A brand that sells robot vacuums online needs a lift actuator module for the front caster. Rugs and door sills stop the robot, and stuck robots come back as returns. The module is also posted out as a spare, so an owner must be able to change it with a screwdriver and one plug.

The module is screwed to the caster's carrier and pushes the chassis up from it. Two 7.2 mm posts hang from the chassis, 52.8 mm apart, and guide the module. Each ends in a washer, 7 mm above the carrier when lowered. The carrier's M3 screws lie 28.1 mm in front of the posts, 23.4 mm right and 37.3 mm left of their midline. Lowered, the chassis rests on the module, 44.2 mm above the carrier. When the robot is picked up, module, carrier and caster must not drop; the last two weigh 70 g.

The robot's bridge limits the current to 0.35 A, and its 3.3 V logic must know when the lift is fully down and fully up. Its socket takes a 2 x 3 way latching plug of 1.5 mm pitch. Dust, hair and damp floors are normal.

The maker is an injection moulder with a hand assembly line. Its tools use slides on plain angle pins only, and every turn of the work costs labour.

| Need | Target or limit |
|---|---|
| Payload at the nose | 2 kg |
| Lift | at least 9 mm |
| Time to raise | at most 2 s |
| Held with power off | 60 N |
| Supply | 12 V, 2.4 W |
| Plan size, without lead | 85 x 50 mm |
| Mass, without lead | at most 50 g |
| Life | 20,000 lifts |
| Factory cost | at most 3 US dollars |
| Volume | 300,000 a year |

## Design

**What the nose asks of the lift**

1. *The chassis rests on the housing when it is down.* A rim round a window in the top carries it, so the gears are unloaded for most of their life. The pushing piece waits 4 mm below the rim and rises 10 mm above it, which makes 14 mm of travel.

2. *Two springs on the posts carry the module when the robot is picked up.* At the mass limit, module, carrier and caster weigh 120 g, or 1.2 N. Each spring has 0.24 N/mm and is squeezed 3 mm at home: 2 x 0.24 x 3 = 1.4 N. Raised, the pair presses with 2 x 0.24 x 13 = 6.2 N. The lift must therefore push 2 x 9.81 + 6.2 = 26 N.

**Getting 14 mm of travel into 44 mm of height**

3. *A rack does the pushing.* A screw on an upright motor needs 24.2 mm for motor and tags, 14 for travel and about 6 for a nut. That fills 44.2 mm before any wall or bearing. With the motor beside the screw it fits, but the screw's thrust bearing then takes the whole load. A crank needs a 7 mm throw and 22.5 x 7 = 158 mN m at mid-stroke; a pinion of 3 mm pitch radius needs 26 x 3 = 78 at most.

4. *The motor lies across the bottom and the gears climb above it.* The wheels overlap in layers from front to back, so they fit into the 41.9 mm of width that motor, shaft and walls need anyway.

**Holding the nose up with no current**

5. *A worm comes first.* An all-spur train would run back under 60 N unless it had a brake or a powered motor. The worm has one start, module 0.3 and a 5.6 mm pitch diameter. Its lead angle is atan(0.3/5.6) = 3.1 degrees, which locks down to a friction of 0.05; I reckon with 0.08 in grease.

6. *Two spur pairs follow.* The worm gives 38 to 1 and I need 9 more. A single pair with 10 and 90 teeth of module 0.5 has a 45 mm wheel, taller than the housing. Two pairs of 10 and 30 teeth give 342 to 1 in all.

7. *The motor is a brushed 030 size.* 20,000 lifts and returns of 1.7 s are only 19 hours of running, so a brushless motor and its driver would be money wasted. At 0.9 mN m and an estimated efficiency of 0.29, the rack gets 0.9 x 342 x 0.29 / 3 = 30 N. At 9,000 rpm it moves at 8.3 mm/s. The current limit corresponds to about 60 N, and a full stall at 3 mN m to 100 N.

**Teeth and pins that live through a jam**

8. *Everything in the train is sized for the 100 N stall,* in case the current limit fails. That puts 100 x 3 / 7.5 = 40 N on the output wheel's teeth and 40 x 2.5 / 6 = 17 N on the middle wheel's, before losses, which add up to a sixth. Modules therefore grow from 0.3 to 0.6 along the train. The wheels of both spur pairs and the output pinion have round roots, which lower the notch stress in glass-filled plastic.

9. *The gears are moulded, in unlike pairs.* The cost limit rules out cut metal gears with pressed bushes. Brass runs on acetal, acetal on glass-filled nylon, nylon on glass-filled polyester, and polyester on a nylon rack. Wheel, pinion, hub and bore come from one shot.

10. *Each gear turns on a hardened steel pin held at both ends.* Held only at the rear, the 2 mm output pin would see 100 x 4.2 / 0.785 = 535 MPa from the rack alone. It would also tilt and load one end of the teeth. The cover's seats are 0.12 mm over their pins at the floor and widen outward, so all three pins find their way in.

11. *The motor shaft's domed tip runs on a steel pad.* The worm pushes with 3 x 38 x 0.38 / 5.7 = 7.6 N at stall, too little to need a ball bearing.

**Knowing both ends without hitting them**

12. *A flag on the rack darkens a photo interrupter at each end.* Finding the ends by motor current would drive the rack into a stop with 60 N on every stroke. The signals come 0.3 mm before each end, and moulded stops lie 0.5 mm beyond it.

**A box that stays light and keeps hair from the gears**

13. *Housing and cover are PC-ABS with walls of 1.2 to 1.5 mm.* They weigh about 21 g. In die-cast aluminium the same walls would weigh about 50 g, the whole allowance.

14. *A 0.8 mm partition separates the open motor bay from the gears.* The cover's flange shuts on it, and the sensor board closes the holes round the interrupters.

15. *Six 0.9 mm wires leave as one lead.* They pass through a 1.6 mm slot at the left foot. Two wires side by side measure 1.8 mm, so the slot grips them and keeps a pull off the solder joints.

**Making**

- Housing: moulded, the halves parting front to back, with four slides on plain angle pins.
- Cover, rack and gears: moulded without slides. Gates sit in wells or on faces that don't run.
- Worm: turned from brass bar in one chucking.
- Thrust pad: blanked from spring strip and tumbled.
- Springs: coiled stainless wire.
- Foam pad and labels: die-cut.
- Sensor board: 1.2 mm FR4.
- Bought: motor, pins, screws, interrupters, capacitor, plug and contacts.

**Assembly and service**

1. Press the three pins into the housing, which lies on its back.
2. From the front, lay in the rack, output gear, middle gear, thrust pad and worm wheel, with grease.
3. Stick in the foam pad. Lay in the motor with worm, capacitor, wires and its label already fitted.
4. Fit the soldered sensor board from the left, with one screw, and press the lead into its slot.
5. Close the cover on two dowels with three screws.
6. Run full strokes, stick on the top and side labels and pack the springs loose.

Only the board with its screw, the lead and two labels come from other sides. In service the module is changed whole.

**Check against the brief**

- Payload 2 kg: to be tested; 26 N needed fully raised against 30 N rated, but friction on the posts comes on top and must be worked out from the caster's place.
- Lift: met; 9.7 mm if the rack stops as soon as the signal comes, which leaves 0.7 for tolerances.
- Time to raise: met by estimate with up to 30 N on the rack; 14 / 8.3 = 1.7 s of 2.
- 60 N with power off: to be tested. The worm locks on paper; vibration and creep of the plastic teeth are open.
- Supply: not shown; 30 N on the rack takes 0.2 A at 12 V, the full 2.4 W, on an estimated efficiency. The current must be measured under load.
- Plan size: met; 74.5 x 41.9 mm of 85 x 50.
- Fit in the host: met; 7.5 mm bores 52.8 apart, foot holes 28.1 in front of them, rim at 44.2.
- Mass: met by estimate; 42 g of 50.
- No drop when carried: to be tested; the springs press with 1.4 N against 1.1 N at the estimated mass, so a jolt of 0.3 g can move the module for a moment; they need more preload unless the buyer allows that.
- End signals: not met yet; they come 0.3 mm before each end, but the LEDs' series resistors aren't in the model and must be added to the board. A chassis stuck on its posts would not show, so the buyer must say if it needs a switch.
- Plug: met; latching, 2 x 3 way, 1.5 mm pitch.
- Change with a screwdriver: not shown; access to the M3 screws and the posts' washers must be checked on the host.
- Life: to be tested.
- Cost: not costed. Moulded gears, plain bores and the brushed motor serve it.
- Volume: to be tested in a pilot run.
- Dust and damp: to be tested. The window and motor bay stay open, and there are no seals. The sensor board's solder joints lie outside and still need a coating.

Two weak spots remain. The roots of the output pinion and the rack have little margin at full stall, so their notch stress must be worked out and first samples stalled against both stops. Neighbouring wheels stand 0.3 mm apart, and their end play can use all of it, so their faces may rub; the gap must grow or the play shrink before release.

design.py (build123d, millimetres) builds the pieces and their assembly, and ends with product, the parts list, where each made piece names the folder of its shop programs. Its other words: bodies: what moves as one, the first standing still; joins: how the copies of a body hold; joints: a tree, each at 0 in the pose drawn; stops: copies that meet at the end of a range; couples: gears, screws, belts and cables; cables: drawn only; order: each copy with the way it comes from, and how far; show: about six seconds of the product at work; stands: false if it is held, hung or bolted down; mounted: what a wall, door or bench holds; beside: lies by the product; part_of: the larger machine; yearly: how many are made in a year; spec: the ratings, loads, sizes and flows of such a product; drives: what moves each axis; tools: tool points with their payload. Part 1 of 2:

FILE: design.py
"""Lift actuator module of a robot vacuum: motor, worm, two spur stages and a rack that pushes out of the window.

X runs from ear to ear, Y from the cover to the back, Z from the feet to the window. In the host the feet are screwed
to the caster's carrier, the ears slide on two posts that hang from the chassis, and the chassis lies on the window's
rim. The rack pushes the chassis off the rim; two springs on the posts draw it back and carry none of the load."""
from math import acos, atan, atan2, cos, degrees, pi, radians, sin, tan

from build123d import *


DRAFT = 0.5
SLOPE = tan(radians(DRAFT))
FLOOR_R = 0.4

# Housing, outside
LEFT, RIGHT, TOP = -25.7, 16.2, 43
SEAM, BACK = 5.5, 30  # the cover's joint, and the back of the top
WALL, CORNER = 1.2, 1.5
TOWER_LEFT, TOWER_BACK = -12.8, 27  # the tower holds the rack
HEEL, HEEL_TOP, BASE_TOP = 23.4, 9.5, 19.3  # back of the feet and of the base
WEDGE_BACK = (12.3, 13.5)  # back of the ribbed wedge, outside and at the tower
SLANT = ((-20.8, 19), (-15.9, TOP))  # the wall between the wedge and the cover
RIB, RIB_PITCH, RIB_FIRST, RIB_COUNT = 1, 5.5, 19.3, 4
SILL_FRONT, SILL_H = -0.7, 2
SILL_STEP_Y, SILL_STEP = 3, 0.3  # the step before the motor is low, so that the can passes over it
WINDOW_W, WINDOW_FRONT, WINDOW_BACK = 12.8, 17.4, 25.1
RIM_W, RIM_FRONT, RIM_BACK, RIM_H, RIM_LEAD_IN = 15.2, 15.6, 27.5, 1.2, 0.3
DIMPLE_AT, DIMPLE, PIP_AT, PIP = (-3.6, 9.9), (1.2, 0.2), (-10.8, 23.8), (1.6, 0.4)  # on the top: diameter and height
SWELL_FRONT, SWELL_Z, SWELL_H = 17.3, (18, 41), 2.1
LUG_FRONT, LUG_X, LUG_R = 25, 19.3, 3
EAR_X, EAR_Y, EAR_R, EAR_BORE = 26.4, 34.8, 6.4, 7.5
EAR_BOTTOM, EAR_TOP, EAR_CUT, EAR_BLEND = 29.5, 34, 2.3, 0.4
EAR_FRONT = 19.7
LEFT_EAR_FRONT = TOWER_BACK  # cut back to clear the sensor board
NECK_X, NECK_Y, NECK_ANGLE = 18.5, 37.5, 135
EAR_CORES, EAR_SKIN = [(18.6, 31.2, 23.8, 29.2), (18.6, 21.4, 30.4, 35.4), (-21.4, -13.4, 28.4, 33.8)], 1.5  # pockets under the ears
BRACE_TIP, BRACE_T = -23.5, 1.2  # a brace over the left ear
BRIDGE_T, BRIDGE_BACK = 1.3, 35  # a rib across the back ties the ears
FOOT_T, FOOT_FRONT, FOOT_R = 2.7, 1.6, 4
FOOT_TIPS = (27.7, -41.7)
FOOT_HOLES, FOOT_HOLE_D = [(23.4, 6.7), (-37.3, 6.7)], 3.2
PEG_HOLES, PEG_HOLE_D = [(23.4, 19.6), (-37.3, 19.6)], 2.4
TOES, TOE_R = ((19.3, 23), (-35.1, -28.1)), 0.8
GUSSET_T, GUSSET_H = 1.2, 16
GUSSET_Y = (14, 10.7)  # front faces, right and left
NOTCH_Z = (5.6, 8.1)  # the motor wires are laid in here from the front
# A fin, split at the notch, stands 1.6 before the left gusset: the two pinch both twisted bundles and take a pull on the lead
FIN_Y = 7.9
FINS = [[(-33.6, 2), (-32.8, NOTCH_Z[0] - 0.2), (LEFT + 0.3, NOTCH_Z[0]), (LEFT + 0.3, 2)], [(-32.1, NOTCH_Z[1] + 0.2), (-31, 13), (LEFT + 0.3, 17), (LEFT + 0.3, NOTCH_Z[1])]]

# Housing, inside
MOUTH = -1  # every front pocket is drafted from here
WEDGE_DECK, MOTOR_DECK, GEAR_DECK = 11, 15.8, 17.8
DECK_T, SEAT_PLAY = 1.4, 0.3
BAY_RIGHT, BAY_TOP, PARTITION = 1.55, 17.3, 0.8  # a partition round the open motor bay keeps dirt from the gears and the sensors
POCKET_X, POCKET_FLOOR = (-11.7, 6.7), BAY_TOP + PARTITION
RAIL_X, RAIL_W, RAIL_H, RAIL_TOP = -4, 1.6, 2.6, 39.7

# Cover
COVER_T, SKIRT, COVER_BOTTOM, COVER_BLEND = 1.5, 1.4, 1.7, 0.6
COVER_SLANT = ((-20, 19.8), (-14.9, TOP))
NOTCH_X = 3.5  # the motor shows left of this
SCREWS = [(12.5, 39.9), (-11.9, 39.9), (-16.4, 22.9)]
SCREW_D, SCREW_SEAT, RECESS_D, BOSS_D, PILOT_D = 2, 2, 5.2, 4.2, 1.6
COVER_SCREW_L, BOARD_SCREW_L = 8, 6
PILOT_BOTTOM = SCREW_SEAT + COVER_SCREW_L + 0.8
PAD_H, PAD_D = 0.5, {"output": 5.6, "middle": 4.4}
MARK_AT, MARK = (6.5, 30.6), (2.4, 0.1)  # a shallow round mark between the pads: diameter and depth
LIP_T, LIP_H, RIGHT_LIP_Z, TOP_LIP_X = 0.9, 1, (6.3, 34.5), (-5.5, 7.5)
FLANGE_T = 1.1  # it shuts on the partition
COVER_WELL_X, COVER_WELL_W, COVER_WELL_TOP = (NOTCH_X + RIGHT) / 2, 3.4, COVER_BOTTOM + 0.1  # it keeps the gate's vestige off the housing's floor
DOWELS = [(13.2, 3.3), (-15.2, 31.5)]  # they line the cover's pin seats up with the housing's: the first in a hole, the second in a slot
DOWEL_D, DOWEL_L, DOWEL_PLAY, DOWEL_SLOT = 1.8, 2.5, 0.15, 0.4
DOWEL_LINE = degrees(atan2(DOWELS[1][1] - DOWELS[0][1], DOWELS[1][0] - DOWELS[0][0]))
CRUSH_H, CRUSH_L = 0.1, 1.5  # four crush ribs at each dowel's root take up its play
FINGER_X, FINGER_W, FINGER_FRONT, FINGER_TIP = -18.3, 1.8, 3.2, 15  # it holds the motor's rear end in its saddle
BLADE_T, BLADE_RIBS_Z = 1.7, (24, 34)
SEAT_RIB_T, SEAT_RIB_BACK = 1.1, (9.9, 7.2)  # ribs through the output and middle pins' seats

# Motor, 030 size
MOTOR_D, MOTOR_T, CAN_L, CAP_L = 15.5, 12, 18.6, 2.1
MOTOR_X, MOTOR_Y, MOTOR_Z = 1.1, 9.1, 9.2  # middle of its front face
MOTOR_REAR = MOTOR_X - CAN_L - CAP_L
MOTOR_BOSS_D, MOTOR_BOSS_L = 5, 1.4
VENT_AT, VENT_D = (1.4, 4.2), 1  # in the can's shoulder: behind its face, and before its axis
CRIMP, CRIMP_ANGLE = (2.2, 1.6, 0.25), 34  # four crimps hold the cap: length, width and depth
SHAFT_D, SHAFT_L, SHAFT_DOME = 1.5, 12.7, 0.25
SHAFT_KNURL_L = 3  # 1.6 over its ridges, it bites into the worm's drilled bore of 1.5 to 1.57
TAG_Z, TAG_L, TAG_W, TAG_T = 5.3, 3.5, 1.6, 0.3  # solder tags
# The motor has 0.35 of room in front and 0.4 behind, so that at any length of can and shaft the worm's thrust draws the tip onto its pad
REAR_ROOM, SADDLE_T, SADDLE_HALF, SADDLE_FRONT, SADDLE_PLAY = 0.4, 1.2, 4.2, 7, 0.03
BED_X, BED_HALF, BED_PLAY = (-15.8, -0.7), 4.4, 0.04  # two ribs behind the can's flat take its torque
FOAM, FOAM_R = (12, 8, 1), 1  # it presses the motor against the cover's tongue and finger
THRUST, THRUST_R, THRUST_X = (5, 4.4, 1), 0.6, MOTOR_X + SHAFT_L + 0.02
CAPACITOR_D, CAPACITOR_L, CAPACITOR_OFF = 2.2, 3.8, 3

# Gears: 38 x 3 x 3 = 342 to 1, 20 degrees
# Gear bores, pin seats and their places are held to 0.05; all else that is moulded to 0.1
PRESSURE, DEDENDUM, ROOT_FILLET = 20, 1.25, 0.3
ADDENDUM, RACK_ADDENDUM = 1, 0.92
PINION_TEETH, WHEEL_TEETH, WORM_WHEEL_TEETH = 10, 30, 38
WORM_M, FIRST_M, SECOND_M, RACK_M = 0.3, 0.4, 0.5, 0.6
SHIFT = 0.35
PINION_THINNING, WHEEL_THINNING = 0.04, 0.15  # in modules; together they are the backlash
WORM_THINNING, WORM_WHEEL_THINNING = 0.24, -0.12  # the brass thread is thin, so that the acetal teeth are thick
WORM_PITCH_D, WORM_L, WORM_START = 5.6, 6.2, 4.8
WORM_CHAMFER, BORE_LEAD_IN = 0.4, 0.3
WORM_LEAD, WORM_D = pi * WORM_M, WORM_PITCH_D + 2 * WORM_M
LEAD_ANGLE = atan(WORM_M / WORM_PITCH_D)  # 3.1 degrees: it locks down to a friction of 0.05
WORM_ROOT_D = WORM_PITCH_D - 2 * DEDENDUM * WORM_M
GROOVE_FLOOR = WORM_LEAD / 2 + (WORM_THINNING - 2 * DEDENDUM * tan(radians(PRESSURE))) * WORM_M
WORM_WHEEL_R = WORM_M * WORM_WHEEL_TEETH / 2
# The spur gears' pins stand closer than their pitch circles ask, since the load parts the gears by their bores' play;
# the first pair's contact ratio is then 1.36, and 1.13 at the ends of the tolerances
END_PLAY, BORE_PLAY, CLOSER = 0.1, 0.08, 0.05
FIRST_CENTRES, SECOND_CENTRES = (m * (PINION_TEETH + WHEEL_TEETH) / 2 - CLOSER for m in (FIRST_M, SECOND_M))
MIDDLE_LEFT, OUTPUT_LEFT = 0.4, 6
WHEEL_AT = (8.7, MOTOR_Z + WORM_PITCH_D / 2 + WORM_WHEEL_R)
MIDDLE_AT = (WHEEL_AT[0] - MIDDLE_LEFT, WHEEL_AT[1] + (FIRST_CENTRES ** 2 - MIDDLE_LEFT ** 2) ** 0.5)
OUTPUT_AT = (MIDDLE_AT[0] - OUTPUT_LEFT, MIDDLE_AT[1] + (SECOND_CENTRES ** 2 - OUTPUT_LEFT ** 2) ** 0.5)
# y of each gear's hub end, wheel front, wheel back and thrust collar's end
WHEEL_Y, MIDDLE_Y, OUTPUT_Y = (6.8, 7.4, 10, 14), (7.6, 10.3, 13.3, 17.7), (11.6, 13.6, 17.3, 25)
GEAR_WEB, COLLAR_L = 1.6, 0.3
WHEEL_HUB, MIDDLE_HUB, OUTPUT_HUB = 3.6, 3.3, 4.8
HUB_WELL_W, HUB_WELL_DEEP = 1.4, 0.5  # a well across the hub's end keeps the gate's vestige under the thrust face
SMALL_PIN, BIG_PIN = (1.5, 18), (2, 22)
PIN_PLAY, PIN_END_ROOM = 0.12, 0.2  # round and beyond each pin's tip; the cover's seats widen from there to their mouths
KNURL_START, KNURL_L, KNURL_H, KNURL_RIDGES = 0.6, 2, 0.05, 12  # it bites into the housing
# each pin's place, size and rear end, and the gear on it
PINS = {"wheel": (WHEEL_AT, SMALL_PIN, 20, WHEEL_Y), "middle": (MIDDLE_AT, SMALL_PIN, 22, MIDDLE_Y), "output": (OUTPUT_AT, BIG_PIN, 30.5, OUTPUT_Y)}

# Rack, withdrawn: its crown lies RECESS under the rim, and rises until it stands STROKE above it
STROKE, RECESS, OVERRUN, RACK_PLAY = 10, 4, 0.5, 0.2
TRAVEL, CROWN = RECESS + STROKE, TOP + RIM_H - RECESS
RACK_FRONT, RACK_BACK = WINDOW_FRONT + RACK_PLAY, WINDOW_BACK - 0.1
RACK_HALF, RACK_LEFT = WINDOW_W / 2 - RACK_PLAY, -8.6
RACK_PITCH_R = RACK_M * PINION_TEETH / 2
RACK_DATUM = OUTPUT_AT[0] - RACK_PITCH_R - SHIFT * RACK_M
POCKET_DRAFT = (RACK_BACK - MOUTH) * SLOPE
RACK_BOTTOM = POCKET_FLOOR + POCKET_DRAFT + OVERRUN
SHOULDER = TOP - WALL - POCKET_DRAFT - TRAVEL - OVERRUN
HEAD_T, HEAD_FILLET, CROWN_CHAMFER = 2, 1, 0.4
HEAD_RAMP = (0.7, 1.1)  # across and high: it leads the head back into the window
RAIL_PLAY, RACK_WEB = (0.15, 0.05), 1.6  # left and right; the teeth push the rack against the rail's right face
GROOVE_X = (RAIL_X - RAIL_W / 2 - RAIL_PLAY[0], RAIL_X + RAIL_W / 2 + RAIL_PLAY[1])
RACK_GAPS = range(-8, 2)  # counted from the gap at the pinion's axis
# The flag cuts one beam at each end of the travel, EARLY before it, and keeps it dark as far as the stop
FLAG_TIP, FLAG_T, FLAG_Z, EARLY = -11.2, 1.2, (22.3, 23.7), 0.3

# Sensor board and its two slotted interrupters, for home and for raised
BOARD_X, BOARD_T, BOARD_W, BOARD_H, BOARD_R = -15.6, 1.2, 12, 23, 1  # BOARD_X: its outer face
BOARD_Y, BOARD_Z = 20.5, TOP - BOARD_H / 2
BOARD_SCREW, BOARD_PEG, PEG_D, PEG_RIB = (23.4, 30), (18.3, 41.3), 1.5, 2.1
SENSOR_Y, SENSOR, SENSOR_GAP, SENSOR_BASE = 20.2, (6.4, 4.2, 5.4), 3, 1.5
SENSORS_AT = [(SENSOR_Y, FLAG_Z[0] + EARLY), (SENSOR_Y, FLAG_Z[1] + TRAVEL - EARLY)]
SENSOR_HOLE, SENSOR_COLLAR = (SENSOR[0] + 0.6, SENSOR[1] + 0.6), 1
BOARD_SCREW_HOLE, PEG_HOLE, PILOT_END = SCREW_D + 0.2, PEG_D + 0.15, RACK_LEFT - 0.4
SENSOR_LEGS = [(u * 2.5, v * 1.25) for u, v in ((-1, 1), (-1, -1), (1, -1), (1, 1))]  # anode, cathode, collector, emitter
WIRE_HOLES, WIRE_HOLE_D = [(15.8, BOARD_SCREW[1] + 2 * (1.5 - k)) for k in range(4)], 0.7  # plus, raised, ground, home

# Labels: width and height, left blank
LABEL_T, LABEL_R = 0.1, 0.7
TOP_LABEL, SIDE_LABEL, MOTOR_LABEL = (7, 15), (10.2, 11), (13.4, 9)
TOP_LABEL_AT, SIDE_LABEL_AT = (11.5, 14.2), (12, 34.3)

SPRING_D, SPRING_WIRE, SPRING_L, SPRING_COILS = 9, 0.6, 25.5, 8
# In the host each goes round a 7.2 post, between the ear's underside and a washer screwed to the post's end, SPRING_SEAT below it.
# Together they press with 1.4 N at home, which holds module and caster up when the robot is carried, and 6.2 N when raised
SPRING_SEAT = 22.5
SPRING_PLANE = Plane((-25.4, 47.9, 40.7), x_dir=(0.55, 0, -1), z_dir=(1, 0.9, 0.55))
SPRING_ALONG, SPRING_ASIDE, SPRING_TURNS = 10.2, 3, (100, 80)

# Lead and plug
WIRE_D = 0.9
PLUG_PITCH, PLUG_ROWS = 1.5, 2.4
PLUG_W, PLUG_REAR, PLUG_NOSE = 6.4, (6.4, 3.2), (5.2, 3.6)  # thickness and length
LATCH_W = 3.6
LATCH = [(-0.4, 3.4), (0.9, 3.4), (0.9, 0), (2.4, 0), (2.4, 2.4), (1.8, 3), (1.8, 4.2), (2.2, 5), (2.2, 6.8), (1.4, 7.4), (0.6, 7.4), (0.6, 4.8), (-0.4, 4.8)]
CONTACT = (1, 1.4, 5.6)
CONTACTS = [(PLUG_PITCH * (k - 1), PLUG_ROWS * row) for row in (0.5, -0.5) for k in range(3)]
PLUG_PLANE = Plane((-78.2, 30.1, 89.1), x_dir=(-1, 0.9, 0.2), z_dir=(1, 1, 0.5))
PAIR_ROUTE = [(-27, 9.9, 6), (-31, 9.9, 4.6), (-36, 10, 6.4), (-40.5, 11.5, 9), (-44, 11, 12.5), (-47.5, 13, 19.5), (-51, 15.5, 27.5), (-54.5, 16, 32),
              (-60.5, 15, 37), (-68, 12, 40), (-76, 9, 43), (-82, 8, 48), (-85, 9, 53), (-86, 12.5, 60), (-87, 16.5, 68), (-86.5, 21.5, 75.5), (-84, 26, 81.5)]
FOUR_ROUTE = [(-22, 16, 27), (-24.8, 15.6, 24), (-27.5, 14, 21), (-28.3, 10.4, 17), (-28.6, 9.9, 13.5), (-29.6, 9.9, 10.3), (-32, 9.8, 8.8), (-35.5, 9, 8.3), (-39, 8.5, 9), (-43.5, 7, 11.5),
              (-46.5, 6.5, 14), (-48, 9, 19.5), (-48.5, 12.5, 26), (-49.5, 15.5, 32), (-51, 17, 36.5), (-57, 16, 41), (-63.5, 12.5, 42.5), (-73.5, 7.5, 45.5),
              (-80, 5.5, 48.5), (-84, 5.5, 53), (-85, 8, 57.5), (-84, 13, 65.5), (-81.5, 20, 75), (-81, 24.5, 82)]
PAIR_LAY, FOUR_LAY = 13, 26
MOTOR_WAYS, SENSOR_WAYS = (5, 4), (0, 3, 2, 1)  # which contact each wire takes

TO_BACK, TO_FRONT = 1, -1
STANDING = (Align.CENTER, Align.CENTER, Align.MIN)


def box_points(u0, u1, v0, v1):
    return [(u0, v0), (u1, v0), (u1, v1), (u0, v1)]


def outline(points, plane=Plane.XY, radius=0):
    """A polygon on a plane, facing as the plane does, with all its corners rounded."""
    winding = sum(u0 * v1 - u1 * v0 for (u0, v0), (u1, v1) in zip(points, points[1:] + points[:1]))
    with BuildSketch(plane) as sketch:
        Polygon(*(points if winding > 0 else points[::-1]), align=None)
        if radius:
            fillet(sketch.vertices(), radius)
    return sketch.sketch.face()


def across(points, y, way, radius=0):
    """A polygon of (x, z) points at depth y, facing the way in which it is drawn out."""
    if way == TO_FRONT:
        return outline(points, Plane.XZ.offset(-y), radius)
    return outline([(z, x) for x, z in points], Plane.ZX.offset(y), radius)


def disc(centre, d, y, way):
    with BuildSketch(Plane((centre[0], y, centre[1]), z_dir=(0, way, 0))) as sketch:
        Circle(d / 2)
    return sketch.sketch.face()


def hollow(points, mouth, floor, draft, radius):
    """A drafted pocket of (x, z) points between two depths, rounded in its corners and round its floor."""
    way = TO_BACK if floor > mouth else TO_FRONT
    with BuildPart() as pocket:
        extrude(across(points, mouth, way, radius), abs(floor - mouth), taper=draft)
        fillet(pocket.faces().sort_by(Axis((0, 0, 0), (0, way, 0)))[-1].edges(), FLOOR_R)
    return pocket.part


def bay(points, floor):
    """A front pocket of the housing: (x, z) points at its mouth, drafted down to its floor."""
    return Plane.ZX.offset(MOUTH) * extrude(outline([(z, x) for x, z in points], radius=FLOOR_R), floor - MOUTH, taper=DRAFT, mode=Mode.PRIVATE)


def slant_x(line, z):
    (x0, z0), (x1, z1) = line
    return x0 + (x1 - x0) * (z - z0) / (z1 - z0)


def foot_top(x):
    """The feet thin toward their tips, for draft."""
    return FOOT_T - SLOPE * 1.2 * (x - RIGHT if x > 0 else LEFT - x)


def ear_bottom(x):
    return EAR_BOTTOM + SLOPE * 1.2 * (abs(x) - RIGHT)


def ear(root, front):
    """A right-hand ear: square in front, round about its bore, and hollow where its neck meets the bridge."""
    tip = EAR_X + EAR_R
    shoulder = (EAR_X + EAR_R * cos(radians(NECK_ANGLE)), EAR_Y + EAR_R * sin(radians(NECK_ANGLE)))
    with BuildPart() as part:
        with BuildSketch(Plane.XY.offset(EAR_BOTTOM - 0.1)):
            with BuildLine():
                Polyline((NECK_X, NECK_Y), (root, BRIDGE_BACK), (root, front), (tip - EAR_CUT, front + 0.2), (tip, front + EAR_CUT), (tip, EAR_Y))
                arc = ThreePointArc((tip, EAR_Y), (EAR_X, EAR_Y + EAR_R), shoulder)
                TangentArc(shoulder, (NECK_X, NECK_Y), tangent=arc % 1)
            make_face()
        extrude(amount=EAR_TOP - EAR_BOTTOM + 0.1, taper=1)
        extrude(across([(10, 0), (40, 0), (40, ear_bottom(40)), (10, ear_bottom(10))], 0, TO_BACK), 50, mode=Mode.SUBTRACT)
        with BuildSketch(Plane((EAR_X, EAR_Y, EAR_TOP), z_dir=(0, 0, -1))):
            Circle(EAR_BORE / 2 + 0.04)
        extrude(amount=5, taper=DRAFT, mode=Mode.SUBTRACT)
        chamfer(part.faces().sort_by(Axis.Z)[-1].inner_wires()[0].edges(), 0.5)
        fillet([e for e in part.faces().sort_by(Axis.Z)[-1].outer_wire().edges() if e.center().Y < front + 0.5], EAR_BLEND)
    return part.part


def ear_core(pocket):
    start = EAR_BOTTOM - 0.5
    with BuildPart() as core:
        extrude(outline(box_points(*pocket), Plane.XY.offset(start)), EAR_TOP - EAR_SKIN - start, taper=1)
        fillet(core.edges() - core.edges().group_by(Axis.Z)[0], 0.6)
    return core.part


def foot_plan(root, tip, toe):
    """A foot, with a notch between its toe and the body."""
    side = 1 if tip > 0 else -1
    inner = min(toe, key=abs)
    points = [(root - side * 0.5, FOOT_FRONT + 2), (inner, FOOT_FRONT + 2), (inner, FOOT_FRONT), (tip, FOOT_FRONT), (tip, HEEL), (root - side * 0.5, HEEL)]
    with BuildSketch() as sketch:
        add(outline(points))
        fillet([v for v in sketch.vertices() if abs(v.X - tip) < 0.01], FOOT_R)
    return sketch.sketch.face()


def web(points, y, root, side):
    """A gusset of (x, z) points behind depth y, which thins away from the wall at root."""
    reach = 20
    thin = reach * SLOPE * 1.2
    plan = [(root - side, y), (root + side * reach, y + thin), (root + side * reach, y + GUSSET_T - thin), (root - side, y + GUSSET_T)]
    return extrude(across(points, y - 1, TO_BACK), GUSSET_T + 2, mode=Mode.PRIVATE) & extrude(outline(plan), TOP, mode=Mode.PRIVATE)


def saddle_slot(x):
    """The seat of a motor boss, open toward the cover, through a wall that begins at x."""
    r = MOTOR_BOSS_D / 2 + SADDLE_PLAY
    with BuildPart() as slot:
        with BuildSketch(Plane.YZ.offset(x)):
            with Locations((MOTOR_Y, MOTOR_Z)):
                Circle(r)
            add(outline([(MOTOR_Y, MOTOR_Z - r), (MOTOR_Y, MOTOR_Z + r), (SEAM, MOTOR_Z + r + 0.3), (SEAM, MOTOR_Z - r - 0.3)]))
        extrude(amount=2)
    return slot.part


def swelling(wall, y):
    """The arc of the right wall's swelling at depth y, less a wall."""
    half, middle = (SWELL_Z[1] - SWELL_Z[0]) / 2, sum(SWELL_Z) / 2
    radius = (half ** 2 + SWELL_H ** 2) / (2 * SWELL_H)
    with BuildSketch(Plane.XZ.offset(-y)) as sketch:
        with Locations((RIGHT + SWELL_H - radius, middle)):
            Circle(radius - wall)
        add(outline(box_points(RIGHT - 2, RIGHT + 2 * SWELL_H, SWELL_Z[0] + wall, SWELL_Z[1] - wall)), mode=Mode.INTERSECT)
    return sketch.sketch.face()


def lug_room(wall, y):
    """The hollow of the lug over the right ear, at depth y."""
    with BuildSketch(Plane.XZ.offset(-y)) as sketch:
        add(outline(box_points(RIGHT - 2.4, LUG_X - wall, EAR_TOP - 0.15, TOP - wall)))
        fillet(sketch.vertices().group_by(Axis.Y)[-1].sort_by(Axis.X)[-1], LUG_R - wall)
    return sketch.sketch.face()


def pocket_blocks():
    """Two blocks in the rack's pocket: one carries the top left screw and backs the upper stop, the other takes the board's screw."""
    (y, z), r = BOARD_SCREW, BOSS_D / 2
    return [extrude(across(box_points(TOWER_LEFT + 0.05, PILOT_END, z0, z1), WINDOW_BACK + 0.5, TO_FRONT, 0.4), WINDOW_BACK + 0.5 - front, taper=DRAFT, mode=Mode.PRIVATE)
            for z0, z1, front in ((SCREWS[1][1] - r, TOP - 0.2, SEAM), (z - r, z + r, y - r))]


def boss_core():
    """Hollows the right screw boss from the back."""
    return extrude(disc(SCREWS[0], 2.6, GEAR_DECK + DECK_T, TO_FRONT), GEAR_DECK + DECK_T - PILOT_BOTTOM - WALL, taper=1, mode=Mode.PRIVATE)


def make_housing():
    inside_right, inside_top, inside_left = RIGHT - WALL + 0.05, TOP - WALL, LEFT + WALL
    with BuildPart() as housing:
        # Tower, ribbed wedge, base and sill
        side_view = [(SEAM, 0), (HEEL, 0), (HEEL, HEEL_TOP), (TOWER_BACK, HEEL_TOP + TOWER_BACK - HEEL), (TOWER_BACK, EAR_BOTTOM - 3), (BACK, EAR_BOTTOM), (BACK, TOP), (SEAM, TOP)]
        extrude(outline(side_view, Plane.YZ.offset(TOWER_LEFT)), RIGHT - TOWER_LEFT)
        extrude(outline([(LEFT, 0), (TOWER_LEFT, 0), (TOWER_LEFT, WEDGE_BACK[1]), (LEFT, WEDGE_BACK[0])]), TOP)
        fillet([e for e in housing.edges().filter_by(Axis.Y).group_by(Axis.Z)[-1] if not LEFT + 1 < e.center().X < RIGHT - 1], CORNER)
        extrude(across([(LEFT, 0), (TOWER_LEFT, 0), (TOWER_LEFT, BASE_TOP + 0.1), (LEFT, BASE_TOP - 0.1)], WEDGE_DECK, TO_BACK), HEEL - WEDGE_DECK)
        extrude(outline(box_points(LEFT + 0.7, RIGHT, SILL_FRONT, SEAM)), SILL_H)

        # Swelling of the right wall, and the lug over the ear
        add(extrude(swelling(0, BACK), BACK - SWELL_FRONT, mode=Mode.PRIVATE) & extrude(outline(side_view, Plane.YZ.offset(RIGHT)), 2 * SWELL_H, mode=Mode.PRIVATE))
        heel_draft = [(RIGHT, SWELL_Z[0]), (RIGHT - SLOPE * 1.2 * SWELL_Z[0], 0), (RIGHT + 1, 0)]
        extrude(across(heel_draft, HEEL, TO_BACK), BACK - HEEL, mode=Mode.SUBTRACT)
        lug = extrude(outline(box_points(RIGHT - 2, LUG_X, LUG_FRONT, BACK), Plane.XY.offset(EAR_TOP - 1)), TOP - EAR_TOP + 1, taper=1, mode=Mode.PRIVATE)
        add(lug.fillet(LUG_R, [lug.edges().group_by(Axis.Z)[-1].sort_by(Axis.X)[-1]]))

        # Ears: their bores slide on the host's posts; a brace carries the left one
        add(ear(RIGHT - 0.6, EAR_FRONT))
        add(ear(-TOWER_LEFT - 0.6, LEFT_EAR_FRONT).mirror(Plane.YZ))
        for pocket in EAR_CORES:
            add(ear_core(pocket), mode=Mode.SUBTRACT)
        brace = extrude(outline(box_points(BRACE_TIP, TOWER_LEFT + 0.6, BACK - 0.1 - BRACE_T, BACK - 0.1), Plane.XY.offset(EAR_TOP - 0.5)), TOP - EAR_TOP, taper=DRAFT, mode=Mode.PRIVATE)
        slope = [(BRACE_TIP, EAR_TOP - 1), (BRACE_TIP, EAR_TOP), (TOWER_LEFT, TOP - WALL / 2), (0, TOP - WALL / 2), (0, EAR_TOP - 1)]
        add(brace & extrude(across(slope, 0, TO_BACK), 2 * BACK, mode=Mode.PRIVATE))

        # Feet with their toes, gussets and holes
        for root, tip, toe, y in zip((RIGHT, LEFT), FOOT_TIPS, TOES, GUSSET_Y):
            side = 1 if tip > 0 else -1
            inner, outer = root - side, tip + side
            taper = extrude(across([(inner, 0), (outer, 0), (outer, foot_top(outer)), (inner, foot_top(inner))], 0, TO_BACK), BACK, mode=Mode.PRIVATE)
            add(extrude(foot_plan(root, tip, toe), FOOT_T + 1, mode=Mode.PRIVATE) & taper)
            with BuildSketch() as plan:
                add(outline(box_points(*toe, SILL_FRONT, FOOT_FRONT)))
                fillet(plan.vertices().group_by(Axis.Y)[0].sort_by(Axis((0, 0, 0), (side, 0, 0)))[-1], TOE_R)
            extrude(amount=WALL + 0.1)
            gusset = [(root - side * 0.3, 2), (tip - side * 0.5, 2), (root - side * 0.3, GUSSET_H)]
            add(web(gusset, y, root, side))
        for fin in FINS:
            add(web(fin, FIN_Y, LEFT, -1))
        for places, d in ((FOOT_HOLES, FOOT_HOLE_D), (PEG_HOLES, PEG_HOLE_D)):
            with Locations(places):
                Cylinder(d / 2, FOOT_T, align=STANDING, mode=Mode.SUBTRACT)

        # The back is cored out between its ribs, and so are the swelling and the lug
        start = BACK + 1
        for x0, x1, z0, z1, floor in (
                (inside_left, TOWER_LEFT, WALL - 0.1, BASE_TOP - DECK_T, MOTOR_DECK + DECK_T),
                (TOWER_LEFT + WALL, 1, WALL - 0.1, POCKET_FLOOR - 1, MOTOR_DECK + DECK_T),
                (1 + RIB, inside_right, WALL - 0.1, POCKET_FLOOR - 1, MOTOR_DECK + DECK_T),
                (POCKET_X[1] + 1, inside_right, POCKET_FLOOR, inside_top, GEAR_DECK + DECK_T),
                (TOWER_LEFT + WALL, inside_right, POCKET_FLOOR, inside_top, TOWER_BACK)):
            add(hollow(box_points(x0, x1, z0, z1), start, floor, DRAFT, 0.6), mode=Mode.SUBTRACT)
        for room, floor in ((swelling(WALL - 0.15, NECK_Y), GEAR_DECK + DECK_T + 0.2), (lug_room(DECK_T, NECK_Y), LUG_FRONT + DECK_T)):
            extrude(room, NECK_Y - floor, taper=1.3 * DRAFT, mode=Mode.SUBTRACT)
        bridge = box_points(TOWER_LEFT - 0.3, RIGHT + WALL, EAR_TOP - BRIDGE_T - 0.2, EAR_TOP - 0.2)
        add(extrude(across(bridge, GEAR_DECK + 1, TO_BACK), BRIDGE_BACK - GEAR_DECK - 1.1, taper=DRAFT, mode=Mode.PRIVATE)
            - extrude(outline(box_points(LEFT, TOWER_LEFT, 0, LEFT_EAR_FRONT + 1)), TOP, mode=Mode.PRIVATE))
        for centre, (d, _), end, gear in PINS.values():
            extrude(disc(centre, d + 2.4, gear[-1] + 1, TO_BACK), end + WALL - gear[-1] - 1, taper=DRAFT)

        # Seat of the cover; motor bay; and behind the partition the gear bay and the rack's pocket
        slant, under_ribs = lambda z: (slant_x(SLANT, z), z), RIB_FIRST - WALL
        for points, floor in (
                ([slant(10), (-15, 10), (-15, WALL), (RIGHT + SEAT_PLAY, WALL), (RIGHT + SEAT_PLAY, TOP + 1), slant(TOP + 1)], SEAM),
                (box_points(*POCKET_X, POCKET_FLOOR, inside_top), WINDOW_BACK),
                (box_points(POCKET_X[1] - 2, inside_right, POCKET_FLOOR, inside_top), GEAR_DECK),
                ([slant(POCKET_FLOOR), (POCKET_X[0] + 2, POCKET_FLOOR), (POCKET_X[0] + 2, inside_top), slant(inside_top)], WEDGE_DECK),
                (box_points(BAY_RIGHT + PARTITION, inside_right, WALL, POCKET_FLOOR + 2), MOTOR_DECK),
                ([(inside_left, WALL), (BAY_RIGHT, WALL), (BAY_RIGHT, BAY_TOP), slant(BAY_TOP), (SLANT[0][0] - 1.5, under_ribs), (inside_left, under_ribs)], MOTOR_DECK),
                (box_points(inside_left + 0.2, NOTCH_X, WALL - SILL_STEP, SILL_H + 1), SILL_STEP_Y)):
            add(bay(points, floor), mode=Mode.SUBTRACT)
        for k in range(RIB_COUNT):
            z0 = RIB_FIRST + k * RIB_PITCH
            z1 = z0 + RIB_PITCH - RIB if k < RIB_COUNT - 1 else inside_top - 0.2
            cell = [(inside_left - 0.1, z0), (slant_x(SLANT, z0) - RIB, z0), (slant_x(SLANT, z1) - RIB, z1), (inside_left - 0.1, z1)]
            add(hollow(cell, MOUTH, WEDGE_DECK, DRAFT, 0.6), mode=Mode.SUBTRACT)
        add(extrude(across(box_points(LEFT - 1, inside_left + 1, *NOTCH_Z), MOUTH, TO_BACK), WEDGE_DECK - MOUTH, taper=DRAFT, mode=Mode.PRIVATE)
            & extrude(outline(box_points(LEFT, 0, MOUTH, BACK)), TOP, mode=Mode.PRIVATE), mode=Mode.SUBTRACT)

        # Screw bosses
        r = BOSS_D / 2
        (x0, z0), (x1, z1), (x2, z2) = SCREWS
        extrude(across(box_points(x0 - r, RIGHT - 0.6, z0 - r, TOP - 0.6), GEAR_DECK + 0.5, TO_FRONT, 1.2), GEAR_DECK + 0.5 - SEAM, taper=DRAFT)
        extrude(across(box_points(x1 - r, x1 + 0.1, z1 - r + 0.2, TOP - 0.2), WEDGE_DECK + 0.5, TO_FRONT, 0.8), WEDGE_DECK + 0.5 - SEAM, taper=DRAFT)
        add(pocket_blocks())
        add(boss_core(), mode=Mode.SUBTRACT)
        extrude(across(box_points(slant_x(SLANT, z2 - r) - 0.2, x2 + r, z2 - r, z2 + r), WEDGE_DECK + 0.5, TO_FRONT, 1.2), WEDGE_DECK + 0.5 - SEAM, taper=DRAFT)
        for centre in SCREWS:
            extrude(disc(centre, PILOT_D + 0.05, SEAM, TO_BACK), PILOT_BOTTOM - SEAM, taper=DRAFT, mode=Mode.SUBTRACT)
            extrude(disc(centre, SCREW_D + 0.2, SEAM, TO_BACK), 0.3, taper=45, mode=Mode.SUBTRACT)

        # Bosses with the hole and the slot for the cover's dowels
        (x0, _), (x1, z1) = DOWELS
        r, hole = DOWEL_D / 2 + RIB, DOWEL_D + DOWEL_PLAY
        holder_half = THRUST[1] / 2 + WALL
        for points, deck in ((box_points(x0 - r, RIGHT - 0.6, WALL / 2, MOTOR_Z - holder_half + 0.3), MOTOR_DECK),
                             (box_points(slant_x(SLANT, z1 - r) - 0.2, x1 + r + 0.1, z1 - r - 0.1, z1 + r + 0.1), WEDGE_DECK)):
            extrude(across(points, deck + 0.5, TO_FRONT, 0.5), deck + 0.5 - SEAM, taper=DRAFT)
        with BuildSketch(Plane.XZ.offset(-SEAM)):
            with Locations(DOWELS[0]):
                Circle(hole / 2)
            with Locations(DOWELS[1]):
                SlotCenterToCenter(DOWEL_SLOT, hole, rotation=DOWEL_LINE)
        extrude(amount=-DOWEL_L - 0.4, mode=Mode.SUBTRACT)
        for centre, deck in zip(DOWELS, (MOTOR_DECK, WEDGE_DECK)):
            extrude(disc(centre, DOWEL_D - 0.2, SEAM, TO_BACK), deck - SEAM, taper=1, mode=Mode.SUBTRACT)

        # Pin seats and the rack's rail
        extrude(disc(WHEEL_AT, SMALL_PIN[0] + 2.4, GEAR_DECK, TO_FRONT), GEAR_DECK - WHEEL_Y[-1] - END_PLAY, taper=DRAFT)
        for centre, (d, _), end, gear in PINS.values():
            extrude(disc(centre, d, gear[-1], TO_BACK), end - gear[-1], mode=Mode.SUBTRACT)
            extrude(disc(centre, d + 0.5, gear[-1] + END_PLAY, TO_BACK), 0.3, taper=45, mode=Mode.SUBTRACT)
        extrude(across(box_points(RAIL_X - RAIL_W / 2, RAIL_X + RAIL_W / 2, POCKET_FLOOR - 0.5, RAIL_TOP), WINDOW_BACK, TO_FRONT), RAIL_H, taper=DRAFT)

        # The motor's bosses lie in the partition and in a rear saddle, its flat on two ribs; the thrust pad's holder
        saddle = box_points(MOTOR_REAR - REAR_ROOM - SADDLE_T, MOTOR_REAR - REAR_ROOM, MOTOR_Z - SADDLE_HALF, MOTOR_Z + SADDLE_HALF)
        extrude(across(saddle, MOTOR_DECK, TO_FRONT), MOTOR_DECK - SADDLE_FRONT, taper=DRAFT)
        add([saddle_slot(MOTOR_X), saddle_slot(MOTOR_REAR - 2)], mode=Mode.SUBTRACT)
        for x in BED_X:
            extrude(across(box_points(x - RIB / 2, x + RIB / 2, MOTOR_Z - BED_HALF, MOTOR_Z + BED_HALF), MOTOR_DECK, TO_FRONT), MOTOR_DECK - MOTOR_Y - MOTOR_T / 2 - BED_PLAY, taper=DRAFT)
        pad_front = MOTOR_Y - THRUST[0] / 2
        extrude(across(box_points(THRUST_X - 1.3, RIGHT - 0.6, MOTOR_Z - holder_half, MOTOR_Z + holder_half), MOTOR_DECK, TO_FRONT), MOTOR_DECK - pad_front - 0.1, taper=DRAFT)
        for x0, x1, h, deep in ((THRUST_X - 0.15, THRUST_X + THRUST[2] + 0.05, THRUST[1] / 2 + 0.1, THRUST[0]),
                                (THRUST_X - 1.5, THRUST_X + 0.8, SHAFT_D / 2 + 0.4, MOTOR_DECK - pad_front - 0.3)):
            extrude(across(box_points(x0, x1, MOTOR_Z - h, MOTOR_Z + h), pad_front, TO_BACK), deep, taper=DRAFT, mode=Mode.SUBTRACT)

        # Window with its rim, a dimple and a pip
        extrude(outline(box_points(-RIM_W / 2, RIM_W / 2, RIM_FRONT, RIM_BACK), Plane.XY.offset(TOP), 0.4), RIM_H, taper=2)
        extrude(outline(box_points(-WINDOW_W / 2, WINDOW_W / 2, WINDOW_FRONT, WINDOW_BACK), Plane.XY.offset(inside_top - 0.4)), 4, mode=Mode.SUBTRACT)
        chamfer(housing.faces().sort_by(Axis.Z)[-1].inner_wires()[0].edges(), RIM_LEAD_IN)
        with Locations((*DIMPLE_AT, TOP - DIMPLE[1])):
            Cylinder(DIMPLE[0] / 2, DIMPLE[1], align=STANDING, mode=Mode.SUBTRACT)
        with Locations((*PIP_AT, TOP)):
            Cylinder(PIP[0] / 2, PIP[1], align=STANDING)

        # Seat of the sensor board: a rib with its peg, a boss, and a collar round each interrupter's hole, which the board shuts
        seat = BOARD_X + BOARD_T
        with BuildSketch(Plane.YZ.offset(seat)):
            with Locations(BOARD_SCREW):
                Circle(BOSS_D / 2)
            with Locations(SENSORS_AT):
                Rectangle(*(size + 2 * SENSOR_COLLAR for size in SENSOR_HOLE))
            add(outline(box_points(BOARD_PEG[0] - PEG_RIB / 2, BOARD_PEG[0] + PEG_RIB / 2, SENSORS_AT[1][1], TOP)))
        extrude(amount=TOWER_LEFT - seat)
        with BuildSketch(Plane.YZ.offset(seat)):
            with Locations(BOARD_PEG):
                Circle(PEG_D / 2)
        extrude(amount=-BOARD_T, taper=1)
        with BuildSketch(Plane.YZ.offset(seat)):
            with Locations(SENSORS_AT):
                Rectangle(*SENSOR_HOLE)
        extrude(amount=RACK_LEFT - seat, taper=DRAFT, mode=Mode.SUBTRACT)
        with BuildSketch(Plane.YZ.offset(seat)):
            with Locations(BOARD_SCREW):
                Circle(PILOT_D / 2)
        extrude(amount=RACK_LEFT - seat, mode=Mode.SUBTRACT)
    return housing.part


def cover_outline():
    (x0, z0), (x1, z1) = COVER_SLANT
    with BuildSketch() as sketch:
        add(outline([(NOTCH_X, COVER_BOTTOM), (RIGHT, COVER_BOTTOM), (RIGHT, TOP), (x1, z1), (x0, z0), (NOTCH_X, z0)]))
        fillet([v for v in sketch.vertices() if v.X > RIGHT - 0.1 or v.Y < COVER_BOTTOM + 0.1], CORNER)
        fillet([v for v in sketch.vertices() if v.X < NOTCH_X + 0.1 and v.Y > z0 - 0.1], 0.6)
    return sketch.sketch.face()


def cover_room():
    """The hollow inside the cover's skirt."""
    (x0, z0), (x1, z1) = COVER_SLANT
    xr, zr = SCREWS[0][0] - RECESS_D / 2 - 1, SCREWS[0][1] - RECESS_D / 2 - 1
    xl = SCREWS[1][0] + RECESS_D / 2 + 1
    xb, zb = SCREWS[2][0] + RECESS_D / 2 + 1, SCREWS[2][1] + RECESS_D / 2 + 1
    points = [(NOTCH_X + SKIRT, COVER_BOTTOM + SKIRT), (RIGHT - SKIRT, COVER_BOTTOM + SKIRT), (RIGHT - SKIRT, zr), (xr, zr), (xr, TOP - SKIRT), (xl, TOP - SKIRT), (xl, zr),
              (slant_x(COVER_SLANT, zr) + SKIRT, zr), (slant_x(COVER_SLANT, zb) + SKIRT, zb), (xb, zb), (xb, z0 + SKIRT), (NOTCH_X + SKIRT, z0 + SKIRT)]
    return hollow(points, SEAM, COVER_T, 1, 0.8)


def make_cover():
    with BuildPart() as cover:
        extrude(Plane.XZ.offset(-SEAM) * cover_outline(), SEAM, taper=1)
        fillet(cover.faces().sort_by(Axis.Y)[0].edges(), COVER_BLEND)
        # Round the right screw head a counterbore; round the left ones, corners that are open to the edges
        r = RECESS_D / 2
        (x1, z1), (x2, z2) = SCREWS[1:]
        for recess in (disc(SCREWS[0], RECESS_D - 0.2, 0, TO_BACK), across(box_points(x1 - 12, x1 + r, z1 - r, z1 + 12), 0, TO_BACK, r),
                       across(box_points(x2 - 12, x2 + r, z2 - 12, z2 + r), 0, TO_BACK, r)):
            extrude(recess, SCREW_SEAT, taper=2, mode=Mode.SUBTRACT)
        # A flange along the notch and the slant shuts the gear bay
        beside_wall = lambda z: (slant_x(SLANT, z) + 0.2, z)
        flange = [(BAY_RIGHT, WALL + 0.2), (RIGHT - WALL, WALL + 0.2), (RIGHT - WALL, TOP - WALL), beside_wall(TOP - WALL), beside_wall(BAY_TOP), (BAY_RIGHT, BAY_TOP)]
        extrude(across(flange, SEAM, TO_FRONT), FLANGE_T, taper=1)
        # The gate's well in the bottom edge
        well = box_points(COVER_WELL_X - COVER_WELL_W / 2, COVER_WELL_X + COVER_WELL_W / 2, 0, COVER_WELL_TOP)
        extrude(across(well, SEAM, TO_FRONT), SEAM, taper=-1, mode=Mode.SUBTRACT)
        add(cover_room(), mode=Mode.SUBTRACT)
        for centre in SCREWS:
            extrude(disc(centre, SCREW_D + 0.35, SCREW_SEAT, TO_BACK), SEAM, taper=1, mode=Mode.SUBTRACT)
        for name, d in PAD_D.items():
            extrude(disc(PINS[name][0], d, 0, TO_FRONT), PAD_H, taper=10)
        extrude(disc(MARK_AT, MARK[0], 0, TO_BACK), MARK[1], taper=30, mode=Mode.SUBTRACT)

        # Dowels on their bosses
        for centre in DOWELS:
            extrude(disc(centre, DOWEL_D + 0.7, COVER_T, TO_BACK), SEAM - COVER_T, taper=DRAFT)
            extrude(disc(centre, DOWEL_D, SEAM, TO_BACK), DOWEL_L - BORE_LEAD_IN)
            extrude(disc(centre, DOWEL_D, SEAM + DOWEL_L - BORE_LEAD_IN, TO_BACK), BORE_LEAD_IN, taper=45)
        with BuildSketch(Plane.XZ.offset(-SEAM)):
            with Locations(DOWELS):
                with PolarLocations(DOWEL_D / 2 - CRUSH_H, 4, DOWEL_LINE):
                    RegularPolygon(2 * CRUSH_H, 4)
        extrude(amount=-CRUSH_L)

        # Pin seats, and ribs that tie the two loaded ones to the skirt
        (x, z), (deep, shallow), half = OUTPUT_AT, SEAT_RIB_BACK, SEAT_RIB_T / 2
        bottom, right = COVER_SLANT[0][1], RIGHT - SKIRT - 0.4
        for points, back in ((box_points(x - half, x + half, bottom + 0.5, z), SEAM), (box_points(x - half, x + half, bottom + 2.2, TOP - SKIRT - 0.3), deep),
                             (box_points(RACK_LEFT + 1, right, z - half, z + half), deep), (box_points(x, right, MIDDLE_AT[1] - half, MIDDLE_AT[1] + half), shallow)):
            extrude(across(points, COVER_T, TO_BACK), back - COVER_T, taper=DRAFT)
        for centre, (d, length), end, gear in PINS.values():
            mouth, floor = gear[0] - 2 * END_PLAY, end - length - PIN_END_ROOM
            extrude(disc(centre, d + 2.1, COVER_T, TO_BACK), mouth - COVER_T, taper=DRAFT)
            extrude(disc(centre, d + PIN_PLAY, floor, TO_BACK), mouth - floor, taper=-DRAFT, mode=Mode.SUBTRACT)
            extrude(disc(centre, d + 0.6, mouth, TO_FRONT), 0.3, taper=45, mode=Mode.SUBTRACT)
            extrude(disc(centre, d - 0.3, mouth, TO_FRONT), mouth - COVER_T + PAD_H, taper=DRAFT, mode=Mode.SUBTRACT)

        # Lips inside the seam; the right one shuts the thrust pad's slot
        edge = WALL + 0.15
        for points in (box_points(RIGHT - edge - LIP_T - 0.1, RIGHT - edge + 0.05, *RIGHT_LIP_Z), box_points(*TOP_LIP_X, TOP - edge - LIP_T - 0.1, TOP - edge + 0.05)):
            extrude(across(points, COVER_T, TO_BACK), SEAM + LIP_H - COVER_T, taper=DRAFT)

        # A ribbed blade keeps the rack on its rail
        blade = box_points(RACK_LEFT, RACK_LEFT + BLADE_T, RACK_BOTTOM + 2, TOP - 2.8)
        extrude(across(blade, COVER_T, TO_BACK), RACK_FRONT - 0.15 - COVER_T, taper=DRAFT)
        for z in BLADE_RIBS_Z:
            extrude(across(box_points(RACK_LEFT - 2.2, RACK_LEFT + 0.5, z, z + WALL), COVER_T, TO_BACK), MOTOR_DECK - 1 - COVER_T, taper=DRAFT)

        # A tongue shuts the front boss's seat, and a finger bears on the shoulder of the motor's cap
        half = MOTOR_BOSS_D / 2 - 0.1
        extrude(across(box_points(BAY_RIGHT, BAY_RIGHT + PARTITION + 0.2, MOTOR_Z - half, MOTOR_Z + half), SEAM, TO_BACK), MOTOR_Y - 1 - SEAM, taper=DRAFT)
        with Locations(Plane.YZ.offset(MOTOR_X)):
            with Locations((MOTOR_Y, MOTOR_Z)):
                Cylinder(MOTOR_BOSS_D / 2 + 0.02, 2, align=STANDING, mode=Mode.SUBTRACT)
        extrude(across(box_points(FINGER_X - FINGER_W / 2, FINGER_X + FINGER_W / 2, FINGER_TIP, COVER_SLANT[0][1] + 0.5), SEAM, TO_FRONT), SEAM - FINGER_FRONT, taper=1)
        with Locations(Plane.YZ.offset(FINGER_X)):
            with Locations((MOTOR_Y, MOTOR_Z)):
                Cylinder(MOTOR_D / 2, FINGER_W + 1, mode=Mode.SUBTRACT)
    return cover.part

def teeth(module, count, shift, thinning, round_root=False):
    """An involute wheel with a tooth on +X. A round root is one arc from flank to flank."""
    angle = radians(PRESSURE)
    pitch_r = module * count / 2
    base_r, tip_r, root_r = pitch_r * cos(angle), pitch_r + module * (ADDENDUM + shift), pitch_r - module * (DEDENDUM - shift)
    involute = lambda a: tan(a) - a
    at_base = (pi / 2 + 2 * shift * tan(angle) - thinning) / count + involute(angle)
    half = lambda r: at_base - involute(acos(min(base_r / r, 1)))
    first = base_r if base_r - root_r > ROOT_FILLET * module else root_r
    middle = (first + tip_r) / 2
    with BuildSketch() as sketch:
        with BuildLine():
            for k in range(count):
                point = lambda r, side, tooth=k: (r * cos(2 * pi * tooth / count + side * half(r)), r * sin(2 * pi * tooth / count + side * half(r)))
                for side in (-1, 1):
                    ThreePointArc(point(first, side), point(middle, side), point(tip_r, side))
                    if root_r < first and not round_root:
                        Line(point(root_r, side), point(first, side))
                Line(point(tip_r, -1), point(tip_r, 1))
                if round_root:
                    ThreePointArc(point(first, 1), point(root_r, 0, k + 0.5), point(first, -1, k + 1))
                else:
                    Line(point(root_r, 1), point(root_r, -1, k + 1))
        make_face()
        if not round_root:
            fillet([v for v in sketch.vertices() if Vector(v).length < root_r + 0.001], ROOT_FILLET * module)
    face = sketch.sketch.face()
    return face if face.normal_at().Z > 0 else -face


def compound_gear(levels, pin_d, pinion_module, wheel, hub_d, twist=0, round_wheel_root=False, round_pinion_root=False):
    """Thrust collar from z = 0, pinion, the wheel, dished on its hub's side, then the hub.

    wheel: module, teeth, shift and thinning. twist: degrees a millimetre, right-handed, from the worm's plane.
    """
    hub_top, wheel_top, wheel_bottom, _ = (levels[-1] - y for y in levels)
    module, count, shift, _ = wheel
    bore_r, web_top = (pin_d + BORE_PLAY) / 2, wheel_bottom + GEAR_WEB
    bore = [(0, 0), (bore_r + 0.15, 0), (bore_r, BORE_LEAD_IN), (bore_r, hub_top - BORE_LEAD_IN), (bore_r + 0.1, hub_top), (0, hub_top)]
    with BuildPart() as gear:
        Cylinder(pinion_module * (PINION_TEETH / 2 + SHIFT - DEDENDUM) - 0.05, COLLAR_L, align=STANDING)
        extrude(Pos(0, 0, COLLAR_L) * teeth(pinion_module, PINION_TEETH, SHIFT, PINION_THINNING, round_pinion_root), wheel_bottom - COLLAR_L)
        rim = teeth(*wheel, round_wheel_root)
        if twist:
            loft([Pos(0, 0, z) * Rot(0, 0, twist * (z - levels[-1] + MOTOR_Y)) * rim for z in (wheel_bottom, wheel_top)], ruled=True)
        else:
            extrude(Pos(0, 0, wheel_bottom) * rim, wheel_top - wheel_bottom)
        with BuildSketch(Plane.XY.offset(wheel_top)):
            Circle(module * (count / 2 + shift - DEDENDUM) - 1.1)
        extrude(amount=web_top - wheel_top, mode=Mode.SUBTRACT)
        with BuildSketch(Plane.XY.offset(web_top)):
            Circle(hub_d / 2)
        extrude(amount=hub_top - web_top, taper=DRAFT)
        fillet(gear.edges().filter_by_position(Axis.Z, web_top - 0.01, web_top + 0.01).filter_by(GeomType.CIRCLE), FLOOR_R)
        revolve(outline(bore, Plane.XZ), Axis.Z, mode=Mode.SUBTRACT)
        well = outline(box_points(0, hub_d / 2 + 0.1, -HUB_WELL_W / 2, HUB_WELL_W / 2), Plane.XY.offset(hub_top - HUB_WELL_DEEP))
        extrude(well, HUB_WELL_DEEP, taper=-5, mode=Mode.SUBTRACT)
    return gear.part


def make_worm_wheel():
    """Its teeth are a right-hand helix of the worm's lead angle."""
    return compound_gear(WHEEL_Y, SMALL_PIN[0], FIRST_M, (WORM_M, WORM_WHEEL_TEETH, 0, WORM_WHEEL_THINNING), WHEEL_HUB, degrees(tan(LEAD_ANGLE) / WORM_WHEEL_R))


def make_middle_gear():
    # The wheel's glass-filled teeth have round roots, so that they bear a stall
    return compound_gear(MIDDLE_Y, SMALL_PIN[0], SECOND_M, (FIRST_M, WHEEL_TEETH, -SHIFT, WHEEL_THINNING), MIDDLE_HUB, round_wheel_root=True)


def make_output_gear():
    # Wheel and pinion have round roots, so that they bear a stall and a run into the rack's stops
    return compound_gear(OUTPUT_Y, BIG_PIN[0], RACK_M, (SECOND_M, WHEEL_TEETH, -SHIFT, WHEEL_THINNING), OUTPUT_HUB, round_wheel_root=True, round_pinion_root=True)


def make_worm():
    """One right-hand start; the groove crosses +X at z = 0."""
    root, top = WORM_ROOT_D / 2, WORM_D / 2 + 0.1
    mouth = GROOVE_FLOOR + 2 * (top - root) * tan(radians(PRESSURE))
    section = outline([(root, -GROOVE_FLOOR / 2), (top, -mouth / 2), (top, mouth / 2), (root, GROOVE_FLOOR / 2)], Plane.XZ)
    groove = Solid.sweep(section, Edge.make_helix(WORM_LEAD, WORM_LEAD, root), is_frenet=True)
    with BuildPart() as worm:
        Cylinder(WORM_D / 2, WORM_L, align=STANDING, rotation=(0, 0, 90))
        chamfer(worm.edges().filter_by(GeomType.CIRCLE), WORM_CHAMFER)
        for turn in range(-1, int(WORM_L / WORM_LEAD) + 2):
            add(Pos(0, 0, turn * WORM_LEAD) * groove, mode=Mode.SUBTRACT)
        Cylinder(SHAFT_D / 2, WORM_L, align=STANDING, mode=Mode.SUBTRACT)
        with Locations((0, 0, WORM_L - BORE_LEAD_IN)):
            Cone(SHAFT_D / 2, SHAFT_D / 2 + BORE_LEAD_IN, BORE_LEAD_IN, align=STANDING, mode=Mode.SUBTRACT)
    return worm.part


def make_rack():
    depth, neck = RACK_BACK - RACK_FRONT, CROWN - HEAD_T
    root, tip = RACK_DATUM - DEDENDUM * RACK_M, RACK_DATUM + RACK_ADDENDUM * RACK_M
    half_gap = lambda x: RACK_M * (pi / 2 + WHEEL_THINNING) / 2 + (x - RACK_DATUM) * tan(radians(PRESSURE))
    ramp_in, ramp_up = HEAD_RAMP
    with BuildPart() as rack:
        # The head that pushes; ramps under its right and front edges lead it back into the window
        head = [(-RACK_HALF, neck), (RACK_HALF - ramp_in, neck), (RACK_HALF, neck + ramp_up), (RACK_HALF, CROWN), (-RACK_HALF, CROWN)]
        extrude(across(head, RACK_BACK, TO_FRONT), depth, taper=DRAFT)
        chamfer(rack.faces().sort_by(Axis.Z)[-1].edges().sort_by(Axis.Y)[:-1], CROWN_CHAMFER)
        extrude(outline([(RACK_FRONT, neck), (RACK_FRONT + ramp_in, neck), (RACK_FRONT, neck + ramp_up)], Plane.YZ.offset(tip + HEAD_FILLET)), RACK_HALF, mode=Mode.SUBTRACT)
        # Bar with the stop shoulder, stem and teeth
        for points in (box_points(RACK_LEFT, root, RACK_BOTTOM, SHOULDER), box_points(-RACK_HALF, root, SHOULDER - 1, neck + 0.5)):
            extrude(across(points, RACK_BACK, TO_FRONT), depth, taper=DRAFT)
        gaps = [OUTPUT_AT[1] + k * pi * RACK_M for k in RACK_GAPS]
        flanks = [(x, z + side * half_gap(x)) for z in gaps for x, side in ((tip, -1), (root, -1), (root, 1), (tip, 1))][2:]
        under_head = [(tip, neck - HEAD_FILLET), (tip + HEAD_FILLET, neck + 0.1), (tip + HEAD_FILLET, neck + 0.5), (root - 0.3, neck + 0.5)]
        with BuildSketch(Plane.XZ.offset(-RACK_BACK)) as toothing:
            add(outline([(root - 0.3, flanks[0][1]), *flanks, *under_head]))
            fillet([v for v in toothing.vertices() if abs(v.X - root) < 0.001 and v.Y > RACK_BOTTOM], ROOT_FILLET * RACK_M)
            add(outline(box_points(RACK_LEFT, RACK_HALF, 0, RACK_BOTTOM + 0.1)), mode=Mode.SUBTRACT)
        extrude(amount=depth)
        # Groove for the housing's rail, cored deeper under the head, and a core beside it
        for top, deep in ((neck, depth - RACK_WEB), (CROWN + 1, RAIL_H + RACK_PLAY)):
            extrude(across(box_points(*GROOVE_X, RACK_BOTTOM - 1, top), RACK_BACK, TO_FRONT), deep, taper=DRAFT, mode=Mode.SUBTRACT)
        extrude(across(box_points(RACK_LEFT + 1.2, -RACK_HALF, RACK_BOTTOM + 1.4, SHOULDER - 2), RACK_BACK, TO_FRONT, 0.4), depth - 2.5, taper=DRAFT, mode=Mode.SUBTRACT)
        # The flag darkens an interrupter at each end of the travel
        extrude(across(box_points(FLAG_TIP, RACK_LEFT + 0.3, *FLAG_Z), SENSOR_Y + FLAG_T / 2, TO_FRONT), FLAG_T)
    return rack.part


def motor_section():
    with BuildSketch() as sketch:
        Circle(MOTOR_D / 2)
        Rectangle(MOTOR_T, MOTOR_D, mode=Mode.INTERSECT)
        fillet(sketch.vertices(), 1.5)
    return sketch.sketch.face()


def make_motor_can():
    """The motor's parts stand on its front face, shaft along +Z, flats toward X."""
    # Magnets, windings, brushes and bushes are left to its maker
    with BuildPart() as can:
        extrude(motor_section(), -CAN_L)
        fillet(can.faces().sort_by(Axis.Z)[-1].edges(), 0.4)
        Cylinder(MOTOR_BOSS_D / 2, MOTOR_BOSS_L, align=STANDING)
        Cylinder(SHAFT_D / 2 + 0.03, 2 * CAN_L, mode=Mode.SUBTRACT)
        with Locations((0, 0, -CAN_L)):
            Cylinder(MOTOR_T / 2 - 0.6, CAN_L - 1, align=STANDING, mode=Mode.SUBTRACT)
            length, width, deep = CRIMP
            for start in (90 - CRIMP_ANGLE, 90 + CRIMP_ANGLE):
                with PolarLocations(MOTOR_D / 2, 2, start):
                    Box(2 * deep, width, length, align=STANDING, mode=Mode.SUBTRACT)
        with Locations((-VENT_AT[1], MOTOR_D / 2 - 1.5, -VENT_AT[0])):
            Cylinder(VENT_D / 2, 3, rotation=(90, 0, 0), mode=Mode.SUBTRACT)
    return can.part


def make_motor_cap():
    with BuildPart() as cap:
        extrude(Pos(0, 0, -CAN_L) * motor_section(), -CAP_L)
        chamfer(cap.faces().sort_by(Axis.Z)[0].edges(), 0.3)
        with Locations((0, 0, -CAN_L - CAP_L - MOTOR_BOSS_L)):
            Cylinder(MOTOR_BOSS_D / 2, MOTOR_BOSS_L, align=STANDING)
            # The boss is open, so that an anvil backs the shaft while the worm is pressed on
            Cylinder(SHAFT_D / 2 + 0.03, CAP_L + MOTOR_BOSS_L, align=STANDING, mode=Mode.SUBTRACT)
        with Locations((0, 0, -CAN_L - CAP_L)):
            with Locations((0, TAG_Z), (0, -TAG_Z)):
                Box(TAG_W, TAG_T, 1.5, align=STANDING, mode=Mode.SUBTRACT)
    return cap.part


def make_motor_tag():
    with BuildPart() as tag:
        with Locations((0, 0, -CAN_L - CAP_L - TAG_L)):
            Box(TAG_W, TAG_T, TAG_L + 1.5, align=STANDING)
    return tag.part


def knurl(d, start, length, height):
    """Straight ridges round a shaft along Z."""
    with BuildPart() as ridges:
        with BuildSketch(Plane.XY.offset(start)):
            with PolarLocations(d / 2 - height, KNURL_RIDGES):
                RegularPolygon(2 * height, 4)
        extrude(amount=length)
    return ridges.part


def make_motor_rotor():
    """The shaft is domed at its tip and knurled under the worm, which its plain end centres first."""
    r, rear = SHAFT_D / 2, -CAN_L - CAP_L - MOTOR_BOSS_L
    with BuildPart() as rotor:
        with BuildSketch(Plane.XZ):
            with BuildLine():
                Polyline((r, SHAFT_L - SHAFT_DOME), (r, rear), (0, rear), (0, SHAFT_L))
                TangentArc((0, SHAFT_L), (r, SHAFT_L - SHAFT_DOME), tangent=(1, 0))
            make_face()
        revolve(axis=Axis.Z)
        add(knurl(SHAFT_D, WORM_START - MOTOR_X + BORE_LEAD_IN, SHAFT_KNURL_L, KNURL_H))
        with Locations((0, 0, 0.1 - CAN_L)):
            Cylinder(MOTOR_T / 2 - 1, CAN_L - 1.2, align=STANDING)
    return rotor.part
